Sheet-metal workers, roofers and duct fitters need one-hand aviation tin snips with a long nose, for long straight cuts in thin steel, aluminium and plastic sheet. They push the snips along the sheet and squeeze many times a minute, often with the other hand holding the work. So the tool has to open by itself, bite without pushing the sheet out, and cut a good length at each stroke. It must lock shut for the pocket or toolbox, and the hand that holds it must be able to release it. The hand must not slide forward onto the blades.

The snips are used in workshops and outdoors, and are wiped with oil now and then. Blades wear, so the owner must be able to take up slack between them with common hand tools.

The maker is a hand-tool company with press, machining, forging, moulding and heat-treatment shops. It can also buy castings, sintered parts, wire forms, extrusions, turned parts, standard fasteners, rubber parts and coatings.

| Target or limit | Value |
|---|---|
| Yearly volume | 60,000 |
| Thickest sheet | 1.2 mm low-carbon steel; allow 1,200 N at the edge |
| Hand force on each grip to start that cut, sheet pushed fully in | 180 N at most |
| Cut per full stroke, 0.5 mm sheet | 60 mm at least |
| Length, locked shut | 340 mm at most |
| Width, locked shut | 90 mm at most |
| Mass | 600 g at most |
| Hand force to shut the empty tool | 15 N at most |
| Hardest squeeze, on each grip | 400 N, nothing bent afterwards |
| Life | 50,000 full strokes |
| Storage | hangs on a 5 mm peg |

# The design

Positions are from the blade pivot, with the tool latched. "Behind" means toward the hand.

**What the cut demands**

1. **Jaw angle before leverage.** Jaws that open too wide push the sheet out. I open them 18°. With the edges' own slope, each then leans about 7° where thick sheet sits, and needs a friction of tan 7° = 0.12. Teeth 0.2 mm deep, at 0.8 mm pitch, help to hold the sheet. If oiled sheet still slips in trial cuts, the teeth must be deeper. At this opening the edges stand 1.2 mm apart about 33 mm from the pivot, so the thick sheet goes no deeper. The cutting moment is 1,200 N × 33 mm = 39.6 N·m.

2. **Two levers in series.** Plain two-piece shears are simpler. At the 340 mm limit, with the nose cut to 88 mm and the hand 37 mm from the end, their lever is 215 mm. The cut then takes 39,600 / 215 = 184 N, before any spring, which is too much. I therefore let two handles work the tails of two crossed blades. The hand presses 140 mm behind the handle pivot. The tail screws are 30 mm behind that pivot and 55 mm behind the blade pivot. The cut takes 39,600 / (140 / 30 × 55) = 154 N. Fully open, all three levers are shorter and the force is about the same.

3. **A handle pivot that floats.** It lies 25 mm behind the blade pivot when latched and moves to 27.5 mm when open. Tying it to a blade would lock the linkage, so it joins only the handles, in the opening between the tails.

**Blades that stay in contact**

4. **Forged 42CrMo4 blades.** Each has a nose about 8 mm thick, a 6.5 mm boss and a tail cranked sideways into its handle. The whole shape is nearly 12 mm deep. Cut from plate, it would need milling almost all over. One forging serves both blades, since the second is the first turned over. A full 400 N squeeze puts 400 × 140 / 30 = 1,867 N on each tail screw. At the tail's root, 31 mm away, that gives roughly 280 MPa, and with the jaws blocked fully open, where the levers are shorter, about 2,010 N and 300 MPa. Quenched and tempered, the steel yields at about 750 MPa.

5. **Edges pressed together by a set.** Flat blades with any play fold thin sheet. Each inner face is ground away from 0.07 mm deep just behind the bolt to nothing at the tip. The blades then touch on a ride behind the bolt and where the edges cross. Locking the bolt 0.02 mm past touching springs the tips by 0.02 × 109 / 10 = 0.2 mm. The edge is a 75° wedge 1 mm high, with a 52° bevel behind it.

6. **A pivot bolt that locates and adjusts.** Its 7.98 mm shank passes through the upper blade and 2.3 mm into a reamed socket in the lower one. The blades therefore don't bear on threads. An M7 thread beyond sets the draw and a locknut holds it. Both take an 11 mm spanner.

**Handles that nest, stop and carry the hand**

7. **One pressed channel, used twice.** It is 2 mm S355, 14.4 mm wide outside at the pivots. Its middle lies 1.15 mm off the blades' sliding plane. Turned over, the second handle's cheeks interleave with the first's, 0.3 mm apart. The worst bending is about 110 mm behind the blade pivot: 400 N × 55 mm / 105 mm³ = 210 MPa, against a yield of 355 MPa.

8. **Stops in steel.** Opening ends at 35° between the handles, or about 37° if paint doesn't fill the 0.1 mm left for it, when a milled shoulder on each blade meets the front edge of its handle's back. Closing ends 3° past the latched position, when a lug on each handle meets a flat on the other handle's blade. The tips have then passed each other by about 2 mm.

**Opening by itself, and staying shut**

9. **A torsion spring with long legs.** The coil sits round the handle pivot and the legs press inside the handles' backs. It is 2.2 mm music wire with 108 mm of wire in the coil. With short legs it would give 38 N·mm a degree and 1,760 MPa at 48° of wind, close to the wire's strength. Legs 127 mm long share the bending. The rate falls to 21.5 N·mm a degree and the stress to 990 MPa, or about 1,130 MPa with the curvature factor. Ten degrees of wind remain at 35° of opening.

10. **A hook latch that carries no squeeze.** It turns on one tail screw and hooks a 7 mm collar on the other. The spring holds the collar behind a 0.5 mm lip, and a 2° squeeze frees it for the thumb. At the closing stop the collar still has 0.5 mm of free slot. A wave washer keeps the latch parked.

11. **Hard grips with soft backs.** The polypropylene grips are pressed over the channels, and three barbs on each handle snap into windows. A 1.8 mm TPE pad covers the windows. Each grip has a guard ahead of the hand, 13 or 14 mm high, to keep it off the blades, and one has a hanging loop.

**Making 60,000 a year**

- Blades: drop-forge, trim, quench and temper, mill, drill and ream, then harden and grind the edges. Sides have 10° and 15° draft. Only the lower blade is tapped.
- Handles: blank, press to a U, trim, pierce both cheeks in line, paint. The sheet keeps one thickness and the back is round.
- Latch: blank, press, pierce, tumble, zinc plate.
- Spring: coil and bend on a wire former, stress-relieve, blacken, oil.
- Bolt and screws: cold-head 23MnB4, roll the threads, harden, plate. The bolt's shank is also ground.
- Grips: injection-mould over a long core. The pad is a second shot while the grip is still on its core.
- Bought: M7 and M5 nylon-insert nuts, the spacer sleeve inside the coil, the wave washer.

**Assembly**

1. Oil and pair the blades; fit the pivot bolt and its nut.
2. Place the spring and sleeve between the tails, on a fixture pin.
3. Bring in the handles from both sides with their cheeks interleaved.
4. Add the wave washer and latch, then the three shoulder screws.
5. Tighten the M5 nuts against the shoulders, which leaves 0.1 mm of end play, or the wave washer's gap under the latch.
6. Push on the padded grips until they bottom and snap.
7. Set the bolt until the edges rub but the spring still opens them; lock it and make a trial cut.

**Check against the brief**

| Target | Verdict |
|---|---|
| 1.2 mm steel, 180 N | To be tested: 154 N plus 2 N for the spring, fully open, leaves 24 N for friction in the pivots and edges |
| Cut per stroke, 60 mm | Met: about 69 mm in 0.5 mm sheet |
| Length 340 mm, width 90 mm | Met: 301 mm, and 81 mm over the guards |
| Mass 600 g | Met: about 500 g, summed from the pieces |
| Empty closing, 15 N | To be tested: the spring takes 48 × 21.5 / 140 = 7.4 N; about 10 N expected with edge rub |
| 400 N squeeze | To be tested: the channel and tail have margin, but the lug's root may reach 395 MPa at one spot, in compression. The cheeks around it bend at (1,867 − 400) N × 25.5 mm / 293 mm³ = 128 MPa, or 256 MPa if one took it all, against a yield of 355 MPa, so only the lug's root is in doubt. Its 1 mm radius or the lug's width must grow before the test |
| 50,000 strokes | To be tested: the spring is estimated at 100,000 |
| 5 mm peg | Met: the loop leaves about 6 mm clear |
| One-hand release | To be tested: during the 2° squeeze the thumb must reach a tab 34 mm ahead of its guard; if it can't, the tab must move back |
| Slack taken up with common tools | Met: 11 mm spanners |
| Outdoors, wiped with oil | Not shown: TPE and PP grades that stand oil and sunlight must be chosen |

Trade-offs and open points:

- The force for 1.2 mm steel rises as the cut runs outward. It passes 180 N a few millimetres along, so thick sheet needs short bites.
- Fully open, the grips' backs stand 139 mm apart at the hand. Handbooks advise about 90 mm for a strong grip, so many hands will use only part of the stroke. If one hand can't start the thick cut, the handles must open less, and the edges must be cut back near the pivot so that the sheet still goes as deep.
- The set leaves the blade faces up to about 0.14 mm apart between the ride and the crossing point.
- The spring's margin over edge rub is small at full opening, and pin play takes some of it. Every bolt must be set on its own tool. The rub must be worked out against the 215 N·mm left there; if it is too near, the spring needs more preload.

design.py (build123d, millimetres) builds the pieces and their assembly, and ends with product, the parts list, where each made piece names the folder of its shop programs. Its other words: bodies: what moves as one, the first standing still; joins: how the copies of a body hold; joints: a tree, each at 0 in the pose drawn; after: joints that move first; holds_by: the pair that keeps a setting, or hand, or load; stops: copies that meet at the end of a range; loops: pins that close a linkage; springs: their two ends; order: each copy with the way it comes from, and how far; show: about six seconds of the product at work; stands: false if it is held, hung or bolted down; yearly: how many are made in a year; spec: the ratings, loads, sizes and flows of such a product.

FILE: design.py
"""Long-nose compound-lever aviation snips, shut and latched.

The blade pivot is the origin, the handles point to +x, and the blades' inner faces lie in z = 0 until the assembly is raised by FLOOR.
The second blade and handle are the first ones turned over about x.
"""
import functools
import math

from build123d import *


# Linkage
HANDLE_PIVOT = (25, 0)
TAIL_PIVOT = (55, 12.5)
CATCH_AT = (TAIL_PIVOT[0], -TAIL_PIVOT[1])
OPEN, UNHOOK, SQUEEZE = 35, -2, -3  # swing of one handle against the other, from the latched place
LATCH_FREE, LATCH_END = 60, 275  # swing of the latch: parked, and round against the handle pivot's screw

# Blade. Outlines are corners (x, y, radius).
TIP = -99
BOSS_T, NOSE_T = 6.5, 8
TAIL_Z = 1.15  # middle of the cranked tail and of the channel round it
EYE_T, EYE = 10, (15.5, 12.2)  # the boss round the eye, which guides the tang in the channel
EYE_AT = (TAIL_PIVOT[0], TAIL_PIVOT[1] - 1.3)
STOP_Y = 7.4  # a flat on that boss meets the other handle's lug and stops the closing
EYE_TOP, EYE_UNDER = TAIL_Z + EYE_T / 2, TAIL_Z - EYE_T / 2
TAIL_TOP, TAIL_UNDER = TAIL_Z + BOSS_T / 2, TAIL_Z - BOSS_T / 2
DRAFT, UNDER_DRAFT, EDGE_R = 10, 15, 0.8
BLADE = [(TIP - 6, -1.2, 2), (-57, -11.8, 300), (13.1, -14.8, 13.3), (15.4, 9.1, 9),
         (65, 9.1, 5), (65, 19.2, 3), (51.7, 20.2, 0.8),  # the tang
         (51.7, 25.8, 4.5), (24, 25.8, 100), (-0.5, 16, 29), (-13, 3, 3),  # the shoulder as forged, tail, throat
         (-44, 7, 20), (TIP - 6, 7, 2)]  # the bevel cuts this side back
CUTTING_EDGE = [(-101, -0.7, 0), (-78, 3.7, 250), (-44, 4.9, 380), (-15.5, 3.9, 9), (-8, 18, 0)]
EDGE_ANGLE, LAND, BEVEL = 75, 1, 52  # the edge's wedge and height, and the bevel behind it
TOOTH_PITCH, TOOTH_DEEP, TEETH = 0.8, 0.2, 96  # the serration that keeps the sheet from sliding out
# The set: the jaw's face leans toward its mate, from a step under the ride behind the bolt up to the tip. The blades bear only on
# their rides and where their edges cross, and the bolt between the two presses the edges together
RIDE, RIDE_STEP, SET_TO = 10, 0.07, TIP - 1
NOSE_TOP = [(TIP - 12, 0.3, 0), (-73, 7.2, 110), (-21, NOSE_T, 25), (-11, BOSS_T, 2)]  # corners (x, z, radius)
NOSE_SLANT, CRANK_SLANT = 7, 17  # the steps run askew across the blade
CRANK_TOP, CRANK_UNDER = (20.3, 26.7), (18.2, 25.6)  # where each step begins and ends
RELIEF = [(16.2, 11.3, 0), (18.2, 4, 0), (22, 8.8, 0)]  # the inner face runs on into the step
DIMPLE_AT, DIMPLE_D, DIMPLE_DEEP = (31.6, 16.8), 8, 0.5
PIVOT_HOLE, EYE_HOLE, SCREW_HOLE = 8.05, 6.1, 6.2  # reamed, drilled, pierced
SEAT_D = 13  # forged proud, and faced flush for the bolt's head or its nut
TANG_SWING = 8.5  # of a blade in its handle, from latched to open
NOTCH_D, NOTCH_Y, NOTCH_L = 4, 20.7, 10  # the cut that faces the shoulder
NOTCH_ROOM = 0.1  # for the handle's trimmed and painted edge

# Handle. Channel rows are (x, y of the back, outside width, z of the middle).
SHEET, CHANNEL_W = 2, 14.4
WAIST, HANDLE_END, FORM_END, CROWN_Y = 88, 195, 200, 25.2  # the end bottoms in the grip
CHANNEL = [(12, 32, CHANNEL_W, TAIL_Z), (55, 23.5, CHANNEL_W, TAIL_Z), (66, 22.5, CHANNEL_W, TAIL_Z), (WAIST, 21.2, 13.2, 0),
           (150, CROWN_Y, 11.9, 0), (FORM_END, CROWN_Y, 10.9, 0)]  # tapers inside the grip
NOSE_R, BACK_START = 7.2, 51.7
RIM = [(WAIST, 6.8, 0), (124, 13, 100), (FORM_END, 19.6, 0)]  # the channel's open edge inside the grip
LUG = [(50.5, -1.6, 1), (51.5, -6, 1), (59, -5.7, 1), (63, 1.1, 1)]  # the closing stop, under the latch
BARB_X, BARB_H, BARB_R, BARB_RAMP = (154, 166, 178), 0.6, 3.5, 9  # they snap into windows in the grip
CHEEK = [(BACK_START, 19.9, 1.5), (BACK_START, 30, 0)]

# Grips. Rows are (inner edge, outer edge, thickness)
GRIP = [((96.6, 6.4), (90.9, 25.2), 19.5), ((110, 8.7), (106, 26.8), 19.5), ((123.5, 11), (121, 28.5), 19.5), ((137, 12.5), (136, 29.3), 19.4),
        ((151, 12.9), (151, 29), 19.2), ((165, 12.9), (166, 28.7), 18.9), ((179, 13.4), (181, 28.7), 18.6), ((192.5, 14.4), (196, 29.2), 18.3)]
GRIP_END = [GRIP[-1], ((194.8, 14.8), (198.2, 29.2), 18), ((197, 15.8), (200.2, 28.7), 16.7), ((198.6, 17.6), (201.5, 26.8), 12.9)]
SECTION = [[(0, 0), (0.015, 0.85), (0.05, 1), (0.45, 1)],  # Bezier quarters, in shares of the width and of half the thickness
           [(0.45, 1), (0.82, 1), (0.985, 0.62), (1, 0)]]
END_CROWN = 0.25
COLLAR = [(-1.6, -0.1), (-1.1, 0.8), (0, 1.2), (1.1, 0.8), (1.7, -0.3)]  # (along the grip, proud of it)
THUMB_GUARD, FINGER_GUARD = (100.8, 26.2, -1), (113.6, 27.6, 1)  # (x, y of the grip's back, the side that lies underneath)
GUARD_REACH = 40.4
GUARD_ROOT = [(-2.5, 19, 11), (-0.3, 12.5, 10.6), (1.8, 8.2, 10.2), (5, 6.5, 9.8)]  # (above the back, length, thickness)
GUARD_TIP = [(2.4, 5.5, 9), (0.7, 5.1, 8), (0, 3.8, 6)]  # (below the tip, length, thickness)
GUARD_CORE = (9, 2.2)
LOOP_AT, LOOP_TILT, LOOP_T = (184.6, 10.9), 4, 4
LOOP, LOOP_HOLE = (16.2, 14, 4.2), (7.4, 6.8, 2.2)  # (length, width, corner radius)
LOOP_RIM = 3
PAD_T = 1.8
PAD = [(118.5, 32, 0), (136, 20.7, 22), (194, 20.7, 14), (206, 13, 0), (206, 32, 0)]
CORING = [(WAIST, 23.4, 7), (118, 25.3, 6), (140, 23.6, 4.4)]  # (x, y, width)
GRIP_TIGHT = 0.04
WINDOW, WINDOW_PLAY = (5.5, 0.9), 0.3  # (length, depth below the handle's crown); the pad fills them
POCKET_SLANT = 4.3  # the way a grip comes off its handle

# Latch, about its pivot
LATCH_T = 1.6
LATCH_R = 6.7
HOOK = [(-4.6, -19.4, 2), (3.95, -19.4, 3.5), (3.95, -28.6, 3.6), (-1, -28.6, 3.6), (-4, -26.9, 0.7)]  # its lip reaches 0.5 round the collar
LATCH = [(-LATCH_R, 0, 0), (-LATCH_R, -3, 10), (-4.6, -9, 15), *HOOK, (1.7, -37.3, 2), (8.5, -25.8, 2), (8.5, -24, 0.8),
         (14, -23, 0), (14, -8.3, 0), (LATCH_R, -8.3, 1.2), (LATCH_R, 0, 0)]
TAB_X, TAB_R, TAB_ANGLE, TAB_L = 6.2, 2, 60, 4.2
DOME_AT, DOME_L, DOME_R, DOME_H = (0.8, -11.7), 2.4, 4.6, 1.6
LATCH_HOLE_AT, LATCH_HOLE_D = (-1.2, -14.8), 2.8

# Spring
WIRE, COIL_R, COIL_PITCH = 2.2, 6.7, 2.25
LEG_TOE, LEG_L = 12, 35  # toed in, with room to bow past the tang
KNEE, SHIN_L, ANKLE, FOOT_L, BEND_R = 36, 30, 14, 55.4, 8
FOOT_DIP = 4  # the foot dips into the crown of the handle's back
COIL_TURN = 900 + 2 * LEG_TOE
PRELOAD = 10  # degrees left at full opening
SLEEVE = (6.4, 10, 7)  # the coil's arbor (bore, outside, length)

# Fasteners: ISO 7040 and DIN 985 nuts, DIN 137 wave washer
SCREW_D, SCREW_PITCH, SCREW_THREAD = 5, 0.8, 7.2  # M5
SHOULDER_D, END_PLAY = 6, 0.1  # every cheek and eye runs on the shoulder, and the nut is tightened against its end
NECK_D, NECK_L, POINT = 3.9, 1, 0.5
HEAD_D, HEAD_RIM, HEAD_H = 10, 0.8, 3
CROSS, CROSS_W, CROSS_DEEP = 4.6, 0.9, 2.8  # takes a No. 2 cross driver to its gauge depth; the arms' walls are upright
CROSS_CONE = [(1.6, 0), (1, CROSS_DEEP), (0, 3.3)]  # its tapered middle (radius, depth)
CATCH_D, CATCH_H = 7, 5
BOLT_D, BOLT_PITCH, BOLT_L = 7, 1, 22  # M7
SOCKET_D, SOCKET_DEEP = 8, 3.5  # reamed in the lower blade: the bolt's plain shank runs on into it, and bears the cut there
SHANK_D, BOLT_SHANK, RUN_OUT = SOCKET_D - 0.02, 8.8, 1.5 * BOLT_PITCH
BOLT_NECK_D, BOLT_NECK_R = 5.7, 0.2  # the thread runs out into a groove that passes the tapped hole, so the bolt can be set and taken up
BOLT_DRAW = 0.02  # the bolt is locked so far past touching, which springs the tips 0.2 against each other
HEX_AF, HEX_H = 11, 4.4  # for an 11 mm spanner
RIB_FROM, RIB_W, INDENT_D, INDENT = 1.6, 1, 9, 0.5  # the ribs run on to the rim
WASHER = (6.4, 12, 0.5)
NUT_M5, NUT_M7 = (5, 8, 4.7, 6.2), (7, 11, 4.7, 7.5)  # (thread, across flats, hexagon's height, height)

CHEEK_TOP, CHEEK_UNDER = TAIL_Z + CHANNEL_W / 2, TAIL_Z - CHANNEL_W / 2
SHOULDER_L, CATCH_SHOULDER_L = 2 * CHEEK_TOP + END_PLAY, CHANNEL_W + END_PLAY
LATCH_TOP = CHEEK_UNDER + SHOULDER_L  # this leaves the wave washer 0.8 under the latch
ON_BASE = (Align.CENTER, Align.CENTER, Align.MIN)
FLOOR = BOLT_L - BOSS_T + BOLT_DRAW  # height of the inner faces above the bolt's tip


def line(corners):
    """An open line through corners (x, y, radius)."""
    with BuildLine() as path:
        FilletPolyline([c[:2] for c in corners], radius=[c[2] for c in corners[1:-1]])
    return path.wire()


def outline(corners):
    """A face with corners (x, y, radius)."""
    with BuildSketch() as shape:
        with BuildLine():
            FilletPolyline([c[:2] for c in corners], radius=[c[2] for c in corners], close=True)
        make_face()
    face = shape.face()
    return face if face.normal_at().Z > 0 else -face


def askew(angle):
    """An upright plane along the blade, turned about z."""
    return Plane(Rot(Z=angle) * Plane.XZ.location)


def drafted(shape, height, angle):
    """A face raised to a height (sunk, if that is negative), its sides leaning in."""
    prism = extrude(shape, abs(height), dir=(0, 0, math.copysign(1, height)), mode=Mode.PRIVATE)
    sides = prism.faces().filter_by(lambda f: abs(f.normal_at().Z) < 0.01)
    return prism.solid().draft(sides, Plane.XY if height > 0 else -Plane.XY, angle)


def bevel_foot(stock=0):
    """How far outside the cutting edge the bevel's plane meets the inner face."""
    return LAND / math.tan(math.radians(BEVEL)) - LAND / math.tan(math.radians(EDGE_ANGLE)) + stock / math.sin(math.radians(BEVEL))


@functools.cache
def cutting_edge():
    return line(CUTTING_EDGE)


def beside_edge(along, out):
    """A point so far along the cutting edge from its front end, and so far outside it."""
    edge = cutting_edge()
    return edge @ (along / edge.length) + (edge % (along / edge.length)).rotate(Axis.Z, 90) * out


def serration():
    """Crests and roots of the teeth, from the tip to the throat."""
    return [beside_edge(i * TOOTH_PITCH / 2, -TOOTH_DEEP * (i % 2)) for i in range(2 * TEETH + 1)]


def blade_forging(stock=0):
    """The blade without its holes and edge; stock stands on the faces that are milled and ground."""
    with BuildPart() as blade:
        add(drafted(outline(BLADE), NOSE_T + 0.3, DRAFT))
        with BuildSketch(askew(NOSE_SLANT)):  # thin tip, thick nose, flat boss
            add(outline([*NOSE_TOP, (90, BOSS_T, 0), (90, 20, 0), (NOSE_TOP[0][0], 20, 0)]))
        extrude(amount=60, both=True, mode=Mode.SUBTRACT)
        with BuildSketch(askew(CRANK_SLANT)):  # step down to the tail
            add(outline([(0, BOSS_T, 0), (CRANK_TOP[0], BOSS_T, 2), (CRANK_TOP[1], TAIL_TOP, 2), (90, TAIL_TOP, 0), (90, 20, 0), (0, 20, 0)]))
        extrude(amount=60, both=True, mode=Mode.SUBTRACT)
        sides = blade.faces().filter_by(lambda f: 0 < f.normal_at().Z < 0.3).edges()
        fillet([e for e in blade.faces().filter_by(lambda f: f.normal_at().Z > 0.8).edges() if e in sides], EDGE_R)

        add(drafted(outline(BLADE), TAIL_UNDER, UNDER_DRAFT))
        fillet(blade.faces().sort_by(Axis.Z)[0].edges(), EDGE_R)
        with BuildSketch(askew(CRANK_SLANT)):  # inner face, and the step under the tail
            add(outline([(-120, -stock, 0), (CRANK_UNDER[0] - stock - 1, -stock, 0), (CRANK_UNDER[0], 0, 0), (CRANK_UNDER[1], TAIL_UNDER, 0), (CRANK_UNDER[1], -9, 0), (-120, -9, 0)]))
        extrude(amount=60, both=True, mode=Mode.SUBTRACT)
        with BuildSketch(Plane.XZ):  # end of the tip
            Polygon((TIP, 0), (TIP + 1, 5), (TIP - 9, 5), (TIP - 9, -5), (TIP + 1, -5), align=None)
        extrude(amount=20, both=True, mode=Mode.SUBTRACT)

        edge = cutting_edge()
        run, foot = 10 / math.tan(math.radians(BEVEL)), bevel_foot(stock)
        with BuildSketch(Plane(edge @ 0, x_dir=(edge % 0).rotate(Axis.Z, 90), z_dir=edge % 0)):
            Polygon((foot, 0), (foot - run, 10), (8, 10), (8, -2), (foot - 0.5, -2), align=None)
        sweep(path=edge, mode=Mode.SUBTRACT)

        with BuildSketch(mode=Mode.PRIVATE) as eye, Locations(EYE_AT):
            SlotOverall(*EYE)
        add([drafted(eye.face(), height, DRAFT) for height in (EYE_TOP + stock, EYE_UNDER - stock)])
        if stock:
            with Locations((0, 0, BOSS_T)):
                Cone(SEAT_D / 2, SEAT_D / 2 - stock, stock, align=ON_BASE)
        add(drafted(outline(RELIEF), -3, -DRAFT), mode=Mode.SUBTRACT)
        with Locations((*DIMPLE_AT, TAIL_UNDER)):
            Cone(DIMPLE_D / 2, DIMPLE_D / 2 - 0.3, DIMPLE_DEEP, align=ON_BASE, mode=Mode.SUBTRACT)
    return blade.part


def notch_place():
    """The shoulder stops the opening: it then lies flat on the front edge of the handle's back."""
    return Pos(TAIL_PIVOT) * Rot(Z=TANG_SWING) * Pos(Vector(BACK_START - NOTCH_ROOM + NOTCH_D / 2, NOTCH_Y) - Vector(TAIL_PIVOT))


@functools.cache
def ground_blade():
    """Either blade without its pivot hole."""
    with BuildPart() as blade:
        add(blade_forging())
        with Locations(TAIL_PIVOT):
            Hole(EYE_HOLE / 2)
        with Locations((EYE_AT[0], STOP_Y)):
            Box(EYE[0], 4, 20, align=(Align.CENTER, Align.MAX, Align.CENTER), mode=Mode.SUBTRACT)
        with BuildSketch(notch_place() * Pos(Y=NOTCH_L / 2)):
            SlotCenterToCenter(NOTCH_L, NOTCH_D, rotation=90)
        extrude(amount=10, both=True, mode=Mode.SUBTRACT)
        with BuildSketch(Plane.XZ):  # the set
            Polygon((SET_TO, 0), (SET_TO, -1), (RIDE, -1), (RIDE, RIDE_STEP), align=None)
        extrude(amount=30, both=True, mode=Mode.SUBTRACT)
        teeth = serration()
        with BuildSketch():  # the serrated land
            Polygon(*teeth, (teeth[-1].X + 3, 6), (teeth[-1].X, 9), (teeth[0].X, 9), align=None)
        extrude(amount=3 * LAND, dir=Vector(0, -1, 0).rotate(Axis.X, -EDGE_ANGLE), mode=Mode.SUBTRACT)
    return blade.part


def make_upper_blade():
    with BuildPart() as blade:
        add(ground_blade())
        Hole(PIVOT_HOLE / 2)
    return blade.part


def make_lower_blade():
    with BuildPart() as blade:
        add(ground_blade())
        with Locations(-Plane.XY):  # the socket, and the M7 thread beyond it
            CounterBoreHole(BOLT_D / 2, SOCKET_D / 2, SOCKET_DEEP)
    return blade.part


def channel(inset=0, open_to=-15):
    """All that lies within the handle's round back and its two walls, inset from their outside."""
    with BuildPart() as solid:
        for x, back, width, z in CHANNEL:
            r, y = width / 2 - inset, back - width / 2
            with BuildSketch(Plane.YZ.offset(x)):
                with BuildLine():
                    Polyline((y, z + r), (open_to, z + r), (open_to, z - r), (y, z - r))
                    ThreePointArc((y, z - r), (y + r, z), (y, z + r))
                make_face()
        loft(ruled=True)
    return solid.part


def barbs(inset=0):
    """Ramps pressed out of the crown of the back, each with a square face toward the grip's mouth."""
    with BuildPart() as ramps:
        with Locations([Pos(x, CROWN_Y + BARB_H - BARB_R) * Rot(Z=-BARB_RAMP) * Rot(Y=90) * Pos(Z=inset / 4) for x in BARB_X]):
            Cylinder(BARB_R - inset, WINDOW[0], align=ON_BASE)
    return ramps.part


def make_handle():
    with BuildPart() as handle:
        add([channel(), barbs()])
        add([channel(SHEET, -16), barbs(SHEET)], mode=Mode.SUBTRACT)
        with BuildSketch():  # the side view
            with BuildLine():
                ends = [tangent_point(CHEEK[0], -1), tangent_point(LUG[0], 1)]
                ThreePointArc(ends[0], (HANDLE_PIVOT[0] - NOSE_R, 0), ends[1])
                add(line([(*ends[1], 0), *LUG, *RIM, (FORM_END, 30, 0), *CHEEK[::-1], (*ends[0], 0)]))
            make_face()
        extrude(amount=10, both=True, mode=Mode.INTERSECT)
        split(bisect_by=Plane.YZ.offset(HANDLE_END), keep=Keep.BOTTOM)
        with Locations(HANDLE_PIVOT, TAIL_PIVOT):
            Hole(SCREW_HOLE / 2)
    return handle.part


def tangent_point(corner, way):
    """Where a straight edge from a corner runs into the handle's round nose."""
    to = Vector(corner[:2]) - Vector(HANDLE_PIVOT)
    point = Vector(HANDLE_PIVOT) + to.normalized().rotate(Axis.Z, -way * math.degrees(math.acos(NOSE_R / to.length))) * NOSE_R
    return point.X, point.Y


def grip_section(inner, outer, thick, inset=0):
    """A section across the grip: full on the open side of the channel, round on its back, with draft from z = 0."""
    across = (Vector(outer) - Vector(inner)).normalized()
    start, span, half = Vector(inner) + across * inset, (Vector(outer) - Vector(inner)).length - 2 * inset, thick / 2 - inset
    return Face(Wire([Edge.make_bezier(*[start + across * span * s + Vector(0, 0, way * half * z) for s, z in q]) for way in (1, -1) for q in SECTION]))


def collar_row(along, proud):
    inner, outer = Vector(GRIP[0][0]), Vector(GRIP[0][1])
    ahead = (outer - inner).normalized().rotate(Axis.Z, -90) * along
    return grip_section(inner + ahead, outer + ahead, GRIP[0][2], -proud)


def grip_loft(end, inset):
    """The grip's long body."""
    body, end = ([grip_section(*row, inset).outer_wire() for row in rows] for rows in (GRIP, end))
    crown = Vertex(Face(end[-1]).center() + Vector(END_CROWN, 0))
    return Solid.make_loft(body) + Solid.make_loft(end) + Solid.make_loft([end[-1], crown])


@functools.cache
def grip_skin():
    return grip_loft(GRIP_END, 0)


@functools.cache
def grip_core():
    """What the pad lies on."""
    return grip_loft(GRIP_END[:-1], PAD_T)


@functools.cache
def grip_pocket():
    """The room for the handle, a little tighter than the steel."""
    with BuildPart() as pocket:
        add(channel(GRIP_TIGHT))
        with BuildSketch():
            add(Pos(Y=GRIP_TIGHT) * outline([*RIM, (FORM_END, 30, 0), (WAIST, 30, 0)]))
        extrude(amount=10, both=True, mode=Mode.INTERSECT)
        split(bisect_by=Plane.YZ.offset(HANDLE_END), keep=Keep.BOTTOM)
        for x, y, width in CORING:  # a groove over the handle's back thins the wall under the guard
            with BuildSketch(Plane.YZ.offset(x)), Locations((y - 3, 0)):
                RectangleRounded(6, width, 2)
        loft(ruled=True)
    return pocket.part


def pad_zone():
    return drafted(outline(PAD), 12, -2) + drafted(outline(PAD), -12, -2)


def windows():
    """Notches across the grip's back, under the pad, that break into the pocket over the barbs."""
    with BuildSketch() as notches, Locations([(x + BARB_R * math.sin(math.radians(BARB_RAMP)) - WINDOW_PLAY, CROWN_Y - WINDOW[1]) for x in BARB_X]):
        Rectangle(WINDOW[0], 8, align=Align.MIN)
    return [drafted(face, 12, -2) + drafted(face, -12, -2) for face in notches.faces()]


def guard_place(guard):
    """A guard stands square to the pocket, on the grip's back."""
    return Pos(*guard[:2]) * Rot(Z=POCKET_SLANT)


def guard_core(guard):
    with BuildSketch() as slot:  # the guard is cored from underneath
        SlotOverall(*GUARD_CORE, rotation=90)
    return guard_place(guard) * Pos(0, GUARD_CORE[0] / 2 - 0.7, 8 * guard[2]) * drafted(slot.face(), -10 * guard[2], 1.5)


def grip_body(guard, loop):
    """A grip without its hollows."""
    tip = [(GUARD_REACH - guard[1] - down, length, thick) for down, length, thick in GUARD_TIP]
    with BuildPart() as grip:
        add(grip_skin())
        add(pad_zone(), mode=Mode.SUBTRACT)
        add(grip_core())
        loft([collar_row(*row) for row in COLLAR])
        for up, length, thick in GUARD_ROOT + tip:
            with BuildSketch(guard_place(guard) * Plane.XZ.offset(-up).location):
                Ellipse(length / 2, thick / 2)
        loft()
        if loop:
            with BuildPart() as eye:
                with BuildSketch(Pos(LOOP_AT) * Rot(Z=LOOP_TILT)):
                    with Locations((0, (LOOP[1] - LOOP_HOLE[1]) / 2 - LOOP_RIM)):
                        RectangleRounded(*LOOP)
                    RectangleRounded(*LOOP_HOLE, mode=Mode.SUBTRACT)
                extrude(amount=LOOP_T / 2, both=True)
                fillet(eye.edges().filter_by(Plane.XY), 1)
    return grip.part


def make_grip(guard=FINGER_GUARD, loop=False):
    with BuildPart() as grip:
        add(grip_body(guard, loop))
        add([grip_pocket(), guard_core(guard), *windows()], mode=Mode.SUBTRACT)
    return grip.part


def make_loop_grip():
    return make_grip(THUMB_GUARD, loop=True)


def make_pad():
    with BuildPart() as pad:
        add(grip_skin())
        add(pad_zone(), mode=Mode.INTERSECT)
        add([grip_core() - windows(), grip_pocket()], mode=Mode.SUBTRACT)
    return pad.part

def latch_form(level):
    """All that lies under the latch's face at a level: 0 is its underside."""
    r, turn = TAB_R + LATCH_T - level, math.radians(TAB_ANGLE)
    corner = TAB_X + r * math.tan(turn / 2)
    with BuildPart() as form:
        with BuildSketch(Plane.XZ):  # flat, and the thumb tab
            add(outline([(-20, level, 0), (corner, level, r), (corner + 14 / math.tan(turn), level + 14, 0), (26, level + 14, 0), (26, -8, 0), (-20, -8, 0)]))
        extrude(amount=48, both=True)
        with BuildSketch(Pos(*DOME_AT, LATCH_T + DOME_H - DOME_R)):  # raised boss
            SlotCenterToCenter(DOME_L, 2 * (DOME_R - LATCH_T + level), rotation=90)
            split(bisect_by=Plane.YZ)
        revolve(axis=Axis((*DOME_AT, LATCH_T + DOME_H - DOME_R), (0, 1, 0)))
        fillet(form.edges().filter_by(lambda e: abs(e.center().Z - level) < 1e-4 and (e.center() - Vector(*DOME_AT, level)).length < 6), 1 + LATCH_T - level)
    return form.part


def make_latch():
    with BuildPart() as latch:
        add(latch_form(LATCH_T))
        add(latch_form(0), mode=Mode.SUBTRACT)
        with BuildSketch():
            add(outline(LATCH))
            Circle(LATCH_R)
            Circle(SCREW_HOLE / 2, mode=Mode.SUBTRACT)
            with Locations(LATCH_HOLE_AT):
                Circle(LATCH_HOLE_D / 2, mode=Mode.SUBTRACT)
        extrude(amount=20, both=True, mode=Mode.INTERSECT)
        split(bisect_by=Plane((TAB_X, 0, TAB_R + LATCH_T), z_dir=Vector(1, 0, 0).rotate(Axis.Y, -TAB_ANGLE)).offset(TAB_L), keep=Keep.BOTTOM)
    return latch.part


def spring_leg():
    """The upper leg, from the coil to its foot."""
    plane = Plane(Rot(Z=-LEG_TOE) * Pos(0, COIL_R, COIL_PITCH * COIL_TURN / 720) * Rot(X=-FOOT_DIP))
    with BuildLine(plane) as leg:
        Line((0, 0), (LEG_L, 0))
        knee = JernArc((LEG_L, 0), (1, 0), BEND_R, KNEE)
        shin = Line(knee @ 1, knee @ 1 + (knee % 1) * SHIN_L)
        ankle = JernArc(shin @ 1, shin % 1, BEND_R, -ANKLE)
        Line(ankle @ 1, ankle @ 1 + (ankle % 1) * FOOT_L)
    return leg.wire()


def make_spring():
    upper = spring_leg()
    lower = Rot(X=180) * upper
    rise = COIL_PITCH * COIL_TURN / 360
    helix = Pos(Z=-rise / 2) * Rot(Z=LEG_TOE - 90) * Helix(COIL_PITCH, rise, COIL_R, lefthand=True)
    coil = Spline([helix @ (i / 40) for i in range(41)], tangents=[-(lower % 0), upper % 0], tangent_scalars=[1, 1])
    with BuildPart() as spring:
        for path in (lower, coil, upper):
            with BuildSketch(path ^ 0):
                Circle(WIRE / 2)
            sweep(path=path, is_frenet=path is coil)
    return spring.part


def cross():
    """Corners of the driver's recess."""
    arm = [(CROSS / 2, -CROSS_W / 2), (CROSS / 2, CROSS_W / 2), (CROSS_W, CROSS_W / 2), (CROSS_W / 2, CROSS_W)]
    return [tuple(Vector(p).rotate(Axis.Z, a))[:2] for a in (0, 90, 180, 270) for p in arm]


def make_screw(collar=0, shoulder=SHOULDER_L):
    """A domed shoulder screw; z = 0 is the face that bears on the work."""
    r, top, tip = SCREW_D / 2, collar + HEAD_H, -shoulder - SCREW_THREAD
    with BuildPart() as screw:
        with BuildSketch(Plane.XZ):
            with BuildLine():
                catch = [(CATCH_D / 2, 0), (CATCH_D / 2, collar)] if collar else []
                Polyline((0, top), (0, tip), (r - POINT, tip), (r, tip + POINT), (r, -shoulder - NECK_L), (NECK_D / 2, -shoulder - NECK_L), (NECK_D / 2, -shoulder),
                         (SHOULDER_D / 2, -shoulder), (SHOULDER_D / 2, 0), *catch, (HEAD_D / 2, collar), (HEAD_D / 2, collar + HEAD_RIM))
                TangentArc((0, top), (HEAD_D / 2, collar + HEAD_RIM), tangent=(1, 0))
            make_face()
            Polygon((0, top), *[(x, top - deep) for x, deep in CROSS_CONE], align=None, mode=Mode.SUBTRACT)
        revolve()
        with BuildSketch(Plane.XY.offset(top)):
            Polygon(*cross(), align=None)
        extrude(amount=-CROSS_DEEP, mode=Mode.SUBTRACT)
    return screw.part


def make_catch_screw():
    return make_screw(CATCH_H, CATCH_SHOULDER_L)


def bolt_indent():
    """The sunk face of the bolt's head, in which six ribs stand."""
    with BuildSketch() as indent:
        Circle(INDENT_D / 2)
        with PolarLocations(RIB_FROM, 6, start_angle=30):
            Rectangle(INDENT_D, RIB_W, align=(Align.MIN, Align.CENTER), mode=Mode.SUBTRACT)
    return indent.face()


def make_pivot_bolt():
    with BuildPart() as bolt:
        with BuildSketch(Plane.XZ) as stem:
            r, neck, end = BOLT_D / 2, BOLT_NECK_D / 2, -BOLT_SHANK - RUN_OUT
            Polygon((0, -BOLT_L), (r - POINT, -BOLT_L), (r, POINT - BOLT_L), (r, end), (neck, end), (neck, -BOLT_SHANK),
                    (SHANK_D / 2, -BOLT_SHANK), (SHANK_D / 2, 0), (0, 0), align=None)
            fillet(stem.vertices().filter_by(lambda v: math.isclose(v.X, neck)), BOLT_NECK_R)
        revolve()
        with BuildPart():
            with BuildSketch(Plane.XZ):
                Polygon((0, 0), (HEX_AF * 0.6, 0), (HEX_AF * 0.6, HEX_H - 0.8), (HEX_AF / 2 - 0.2, HEX_H), (0, HEX_H), align=None)
            revolve()
            with BuildSketch():
                RegularPolygon(HEX_AF / 2, 6, major_radius=False)
            extrude(amount=HEX_H, mode=Mode.INTERSECT)
        with BuildSketch(Plane.XY.offset(HEX_H)):
            add(bolt_indent())
        extrude(amount=-INDENT, mode=Mode.SUBTRACT)
    return bolt.part


def make_nut(sizes=NUT_M5):
    thread, flats, hexagon, height = sizes
    with BuildPart() as nut:
        with BuildSketch(Plane.XZ):
            r, c = flats / 2, flats / 16
            Polygon((thread / 2, 0), (r, 0), (r + 2 * c, 1.5 * c), (r + 2 * c, hexagon - 1.5 * c), (r, hexagon), (0.94 * r, hexagon), (0.8 * r, height), (thread / 2, height), align=None)
        revolve()
        with BuildSketch():
            RegularPolygon(r, 6, major_radius=False)
        extrude(amount=height, mode=Mode.INTERSECT)
    return nut.part


def make_pivot_nut():
    return make_nut(NUT_M7)


def ring(bore, outside, length):
    with BuildPart() as tube:
        Cylinder(outside / 2, length, align=ON_BASE)
        Hole(bore / 2)
    return tube.part


def make_wave_washer():
    return ring(*WASHER)


def make_sleeve():
    return ring(*SLEEVE)


if __name__ == "__main__":
    near = Pos(Z=FLOOR)
    over = Rot(X=180)
    far = near * over
    handle, pad, screw, nut = make_handle(), make_pad(), make_screw(), make_nut()
    assembly = Compound(children=[
        near * make_upper_blade(),  # Upper blade-1
        far * make_lower_blade(),  # Lower blade-1
        near * handle,  # Handle-1
        far * handle,  # Handle-2
        near * make_loop_grip(),  # Loop grip-1
        far * make_grip(),  # Grip-1
        near * pad,  # Pad-1
        far * pad,  # Pad-2
        near * Pos(HANDLE_PIVOT) * make_spring(),  # Spring-1
        near * Pos(*HANDLE_PIVOT, -SLEEVE[2] / 2) * make_sleeve(),  # Sleeve-1
        near * Pos(*TAIL_PIVOT, LATCH_TOP - LATCH_T) * make_latch(),  # Latch-1
        near * Pos(*TAIL_PIVOT, CHEEK_TOP) * make_wave_washer(),  # Wave washer-1
        near * Pos(Z=BOSS_T - BOLT_DRAW) * Rot(Z=38) * make_pivot_bolt(),  # Pivot bolt-1
        near * Pos(*HANDLE_PIVOT, CHEEK_TOP) * Rot(Z=45) * screw,  # Screw-1
        near * Pos(*TAIL_PIVOT, LATCH_TOP) * Rot(Z=45) * screw,  # Screw-2
        near * Pos(*CATCH_AT, -CHEEK_UNDER) * Rot(Z=65) * make_catch_screw(),  # Catch screw-1
        near * Pos(Z=-BOSS_T) * over * make_pivot_nut(),  # Pivot nut-1
        near * Pos(*HANDLE_PIVOT, -CHEEK_TOP - END_PLAY) * over * nut,  # Nut-1
        near * Pos(*TAIL_PIVOT, CHEEK_UNDER) * over * nut,  # Nut-2
        near * Pos(*CATCH_AT, -CHEEK_TOP - END_PLAY) * over * nut,  # Nut-3
    ])

GRIP_PULL = list(Vector(1, 0, 0).rotate(Axis.Z, POCKET_SLANT))
UP, DOWN = [0, 0, 1], [0, 0, -1]
HAND_AT = (HANDLE_PIVOT[0] + 140, 28.7)
FOOT = spring_leg() @ 1 + Vector(HANDLE_PIVOT)
product = {
    "name": "Long-nose aviation snips",
    "yearly": 60000,
    "pieces": {
        "Upper blade": {"folder": "upper_blade", "material": "alloy steel 42CrMo4", "finish": "steel"},
        "Lower blade": {"folder": "lower_blade", "material": "alloy steel 42CrMo4", "finish": "steel",
                        "threads": [{"male": False, "d": BOLT_D, "pitch": BOLT_PITCH, "from": [0, 0, SOCKET_DEEP], "to": [0, 0, BOSS_T]}]},
        "Handle": {"folder": "handle", "material": "structural steel S355", "finish": "black paint"},  # cold-forming strip S355MC, as is the latch
        "Loop grip": {"folder": "loop_grip", "material": "PP", "finish": "#ffb64f plastic"},
        "Grip": {"folder": "grip", "material": "PP", "finish": "#ffb64f plastic"},
        "Pad": {"folder": "pad", "material": "TPE", "finish": "black rubber"},
        "Spring": {"folder": "spring", "material": "spring steel", "finish": "blackened steel"},  # music wire, stress-relieved after coiling
        "Latch": {"folder": "latch", "material": "structural steel S355", "finish": "zinc steel"},
        "Pivot bolt": {"folder": "pivot_bolt", "material": "bolt steel 23MnB4", "finish": "zinc steel",
                       "threads": [{"male": True, "d": BOLT_D, "pitch": BOLT_PITCH, "from": [0, 0, -BOLT_L], "to": [0, 0, -BOLT_SHANK - RUN_OUT]}]},
        "Screw": {"folder": "screw", "material": "bolt steel 23MnB4", "finish": "zinc steel",
                  "threads": [{"male": True, "d": SCREW_D, "pitch": SCREW_PITCH, "from": [0, 0, -SHOULDER_L - SCREW_THREAD], "to": [0, 0, -SHOULDER_L - NECK_L]}]},
        "Catch screw": {"folder": "catch_screw", "material": "bolt steel 23MnB4", "finish": "zinc steel",
                        "threads": [{"male": True, "d": SCREW_D, "pitch": SCREW_PITCH, "from": [0, 0, -CATCH_SHOULDER_L - SCREW_THREAD], "to": [0, 0, -CATCH_SHOULDER_L - NECK_L]}]},
        "Pivot nut": {"bought": "nylon-insert nut DIN 985 M7", "material": "steel", "finish": "zinc steel",
                      "threads": [{"male": False, "d": BOLT_D, "pitch": BOLT_PITCH, "from": [0, 0, 0], "to": [0, 0, NUT_M7[2]]}]},
        "Sleeve": {"bought": "round spacer M6 x 7, bore 6.4, outside 10", "material": "steel", "finish": "zinc steel"},
        "Nut": {"bought": "ISO7040 M5"},
        "Wave washer": {"bought": "DIN137 M6"},
    },
    # The shoulder screws, with their nuts, and the sleeve may turn in both parts; each is listed with one
    "bodies": {
        "lower handle": ["Handle-2", "Grip-1", "Pad-2", "Catch screw-1", "Nut-3", "Spring-1", "Sleeve-1"],
        "upper handle": ["Handle-1", "Loop grip-1", "Pad-1", "Screw-1", "Nut-1", "Screw-2", "Nut-2", "Wave washer-1"],
        "lower blade": ["Lower blade-1", "Pivot bolt-1", "Pivot nut-1"],
        "upper blade": ["Upper blade-1"],
        "latch": ["Latch-1"],
    },
    "joins": [["Loop grip-1", "Handle-1", "press"], ["Grip-1", "Handle-2", "press"],
              ["Loop grip-1", "Handle-1", "snap"], ["Grip-1", "Handle-2", "snap"],
              ["Pad-1", "Loop grip-1", "overmould"], ["Pad-2", "Grip-1", "overmould"]],
    "joints": [
        {"name": "handles", "type": "hinge", "on": "lower handle", "moves": "upper handle", "at": [*HANDLE_PIVOT, FLOOR], "axis": UP,
         "range": [SQUEEZE, OPEN], "after": {"latch": LATCH_FREE}},
        # Tail and jaws don't turn all round: they follow the handles through the loop, the jaws by 20 degrees
        {"name": "tail", "type": "hinge", "on": "lower handle", "moves": "lower blade", "at": [*CATCH_AT, FLOOR], "axis": UP},
        {"name": "jaws", "type": "hinge", "on": "lower blade", "moves": "upper blade", "at": [0, 0, FLOOR], "axis": UP},
        {"name": "latch", "type": "hinge", "on": "upper handle", "moves": "latch", "at": [*TAIL_PIVOT, FLOOR + CHEEK_TOP], "axis": UP,
         "range": [0, LATCH_END], "after": {"handles": UNHOOK}, "holds_by": ["Wave washer-1", "Latch-1"]},
    ],
    "loops": [{"between": ["upper blade", "upper handle"], "at": [*TAIL_PIVOT, FLOOR], "axis": UP}],
    "stops": [{"joint": "handles", "at": OPEN, "between": ["Handle-1", "Upper blade-1"]},
              {"joint": "handles", "at": SQUEEZE, "between": ["Handle-1", "Lower blade-1"]},
              {"joint": "latch", "at": 0, "between": ["Latch-1", "Catch screw-1"]},
              {"joint": "latch", "at": LATCH_END, "between": ["Latch-1", "Screw-1"]}],
    "springs": [{"copy": "Spring-1", "from": ["lower handle", [FOOT.X, -FOOT.Y, FLOOR - FOOT.Z]], "to": ["upper handle", [FOOT.X, FOOT.Y, FLOOR + FOOT.Z]]}],
    # The spring and its sleeve wait on a pin of the fixture. The pads are moulded in place, not put on
    "order": [
        {"put": ["Lower blade-1"]},
        {"put": ["Upper blade-1"], "from": UP, "travel": 15},
        {"put": ["Pivot bolt-1"], "from": UP, "travel": 25},
        {"put": ["Pivot nut-1"], "from": DOWN, "travel": 12},
        {"put": ["Spring-1", "Sleeve-1"], "from": UP, "travel": 15},
        {"put": ["Handle-2"], "from": [0.25, -1, 0], "travel": 45},
        {"put": ["Handle-1"], "from": [0.25, 1, 0], "travel": 45},
        {"put": ["Wave washer-1"], "from": UP, "travel": 10},
        {"put": ["Latch-1"], "from": UP, "travel": 10},
        {"put": ["Screw-1", "Screw-2", "Catch screw-1"], "from": UP, "travel": 28},
        {"put": ["Nut-1", "Nut-2", "Nut-3"], "from": DOWN, "travel": 10},
        {"group": "lower grip", "steps": [{"put": ["Grip-1"]}, {"put": ["Pad-2"], "from": [0, -1, 0], "travel": 20}]},
        {"put": ["@lower grip"], "from": [GRIP_PULL[0], -GRIP_PULL[1], 0], "travel": 108},
        {"group": "upper grip", "steps": [{"put": ["Loop grip-1"]}, {"put": ["Pad-1"], "from": [0, 1, 0], "travel": 20}]},
        {"put": ["@upper grip"], "from": GRIP_PULL, "travel": 108},
    ],
    "show": [{"move": {"handles": UNHOOK}, "seconds": 0.3}, {"move": {"latch": LATCH_FREE}, "seconds": 0.7},
             {"move": {"handles": OPEN}, "seconds": 1}, {"move": {"handles": SQUEEZE}, "seconds": 1},
             {"move": {"handles": OPEN}, "seconds": 1}, {"move": {"handles": UNHOOK}, "seconds": 1},
             {"move": {"latch": 0}, "seconds": 0.7}, {"move": {"handles": 0}, "seconds": 0.3}],
    "spec": {"size": [300, 81, None], "grams": 500,
             "work": [{"drive": "handles", "by": "hand", "out": "jaws", "travel": 19.6, "newtons": 1200 * 33}],  # 1.2 mm steel, as deep in the jaws as it goes
             "loads": [{"on": "Pad-1", "newtons": 400, "way": [0, -1, 0], "at": [*HAND_AT, FLOOR]}]},  # a hand's full squeeze
    "stands": False,
}
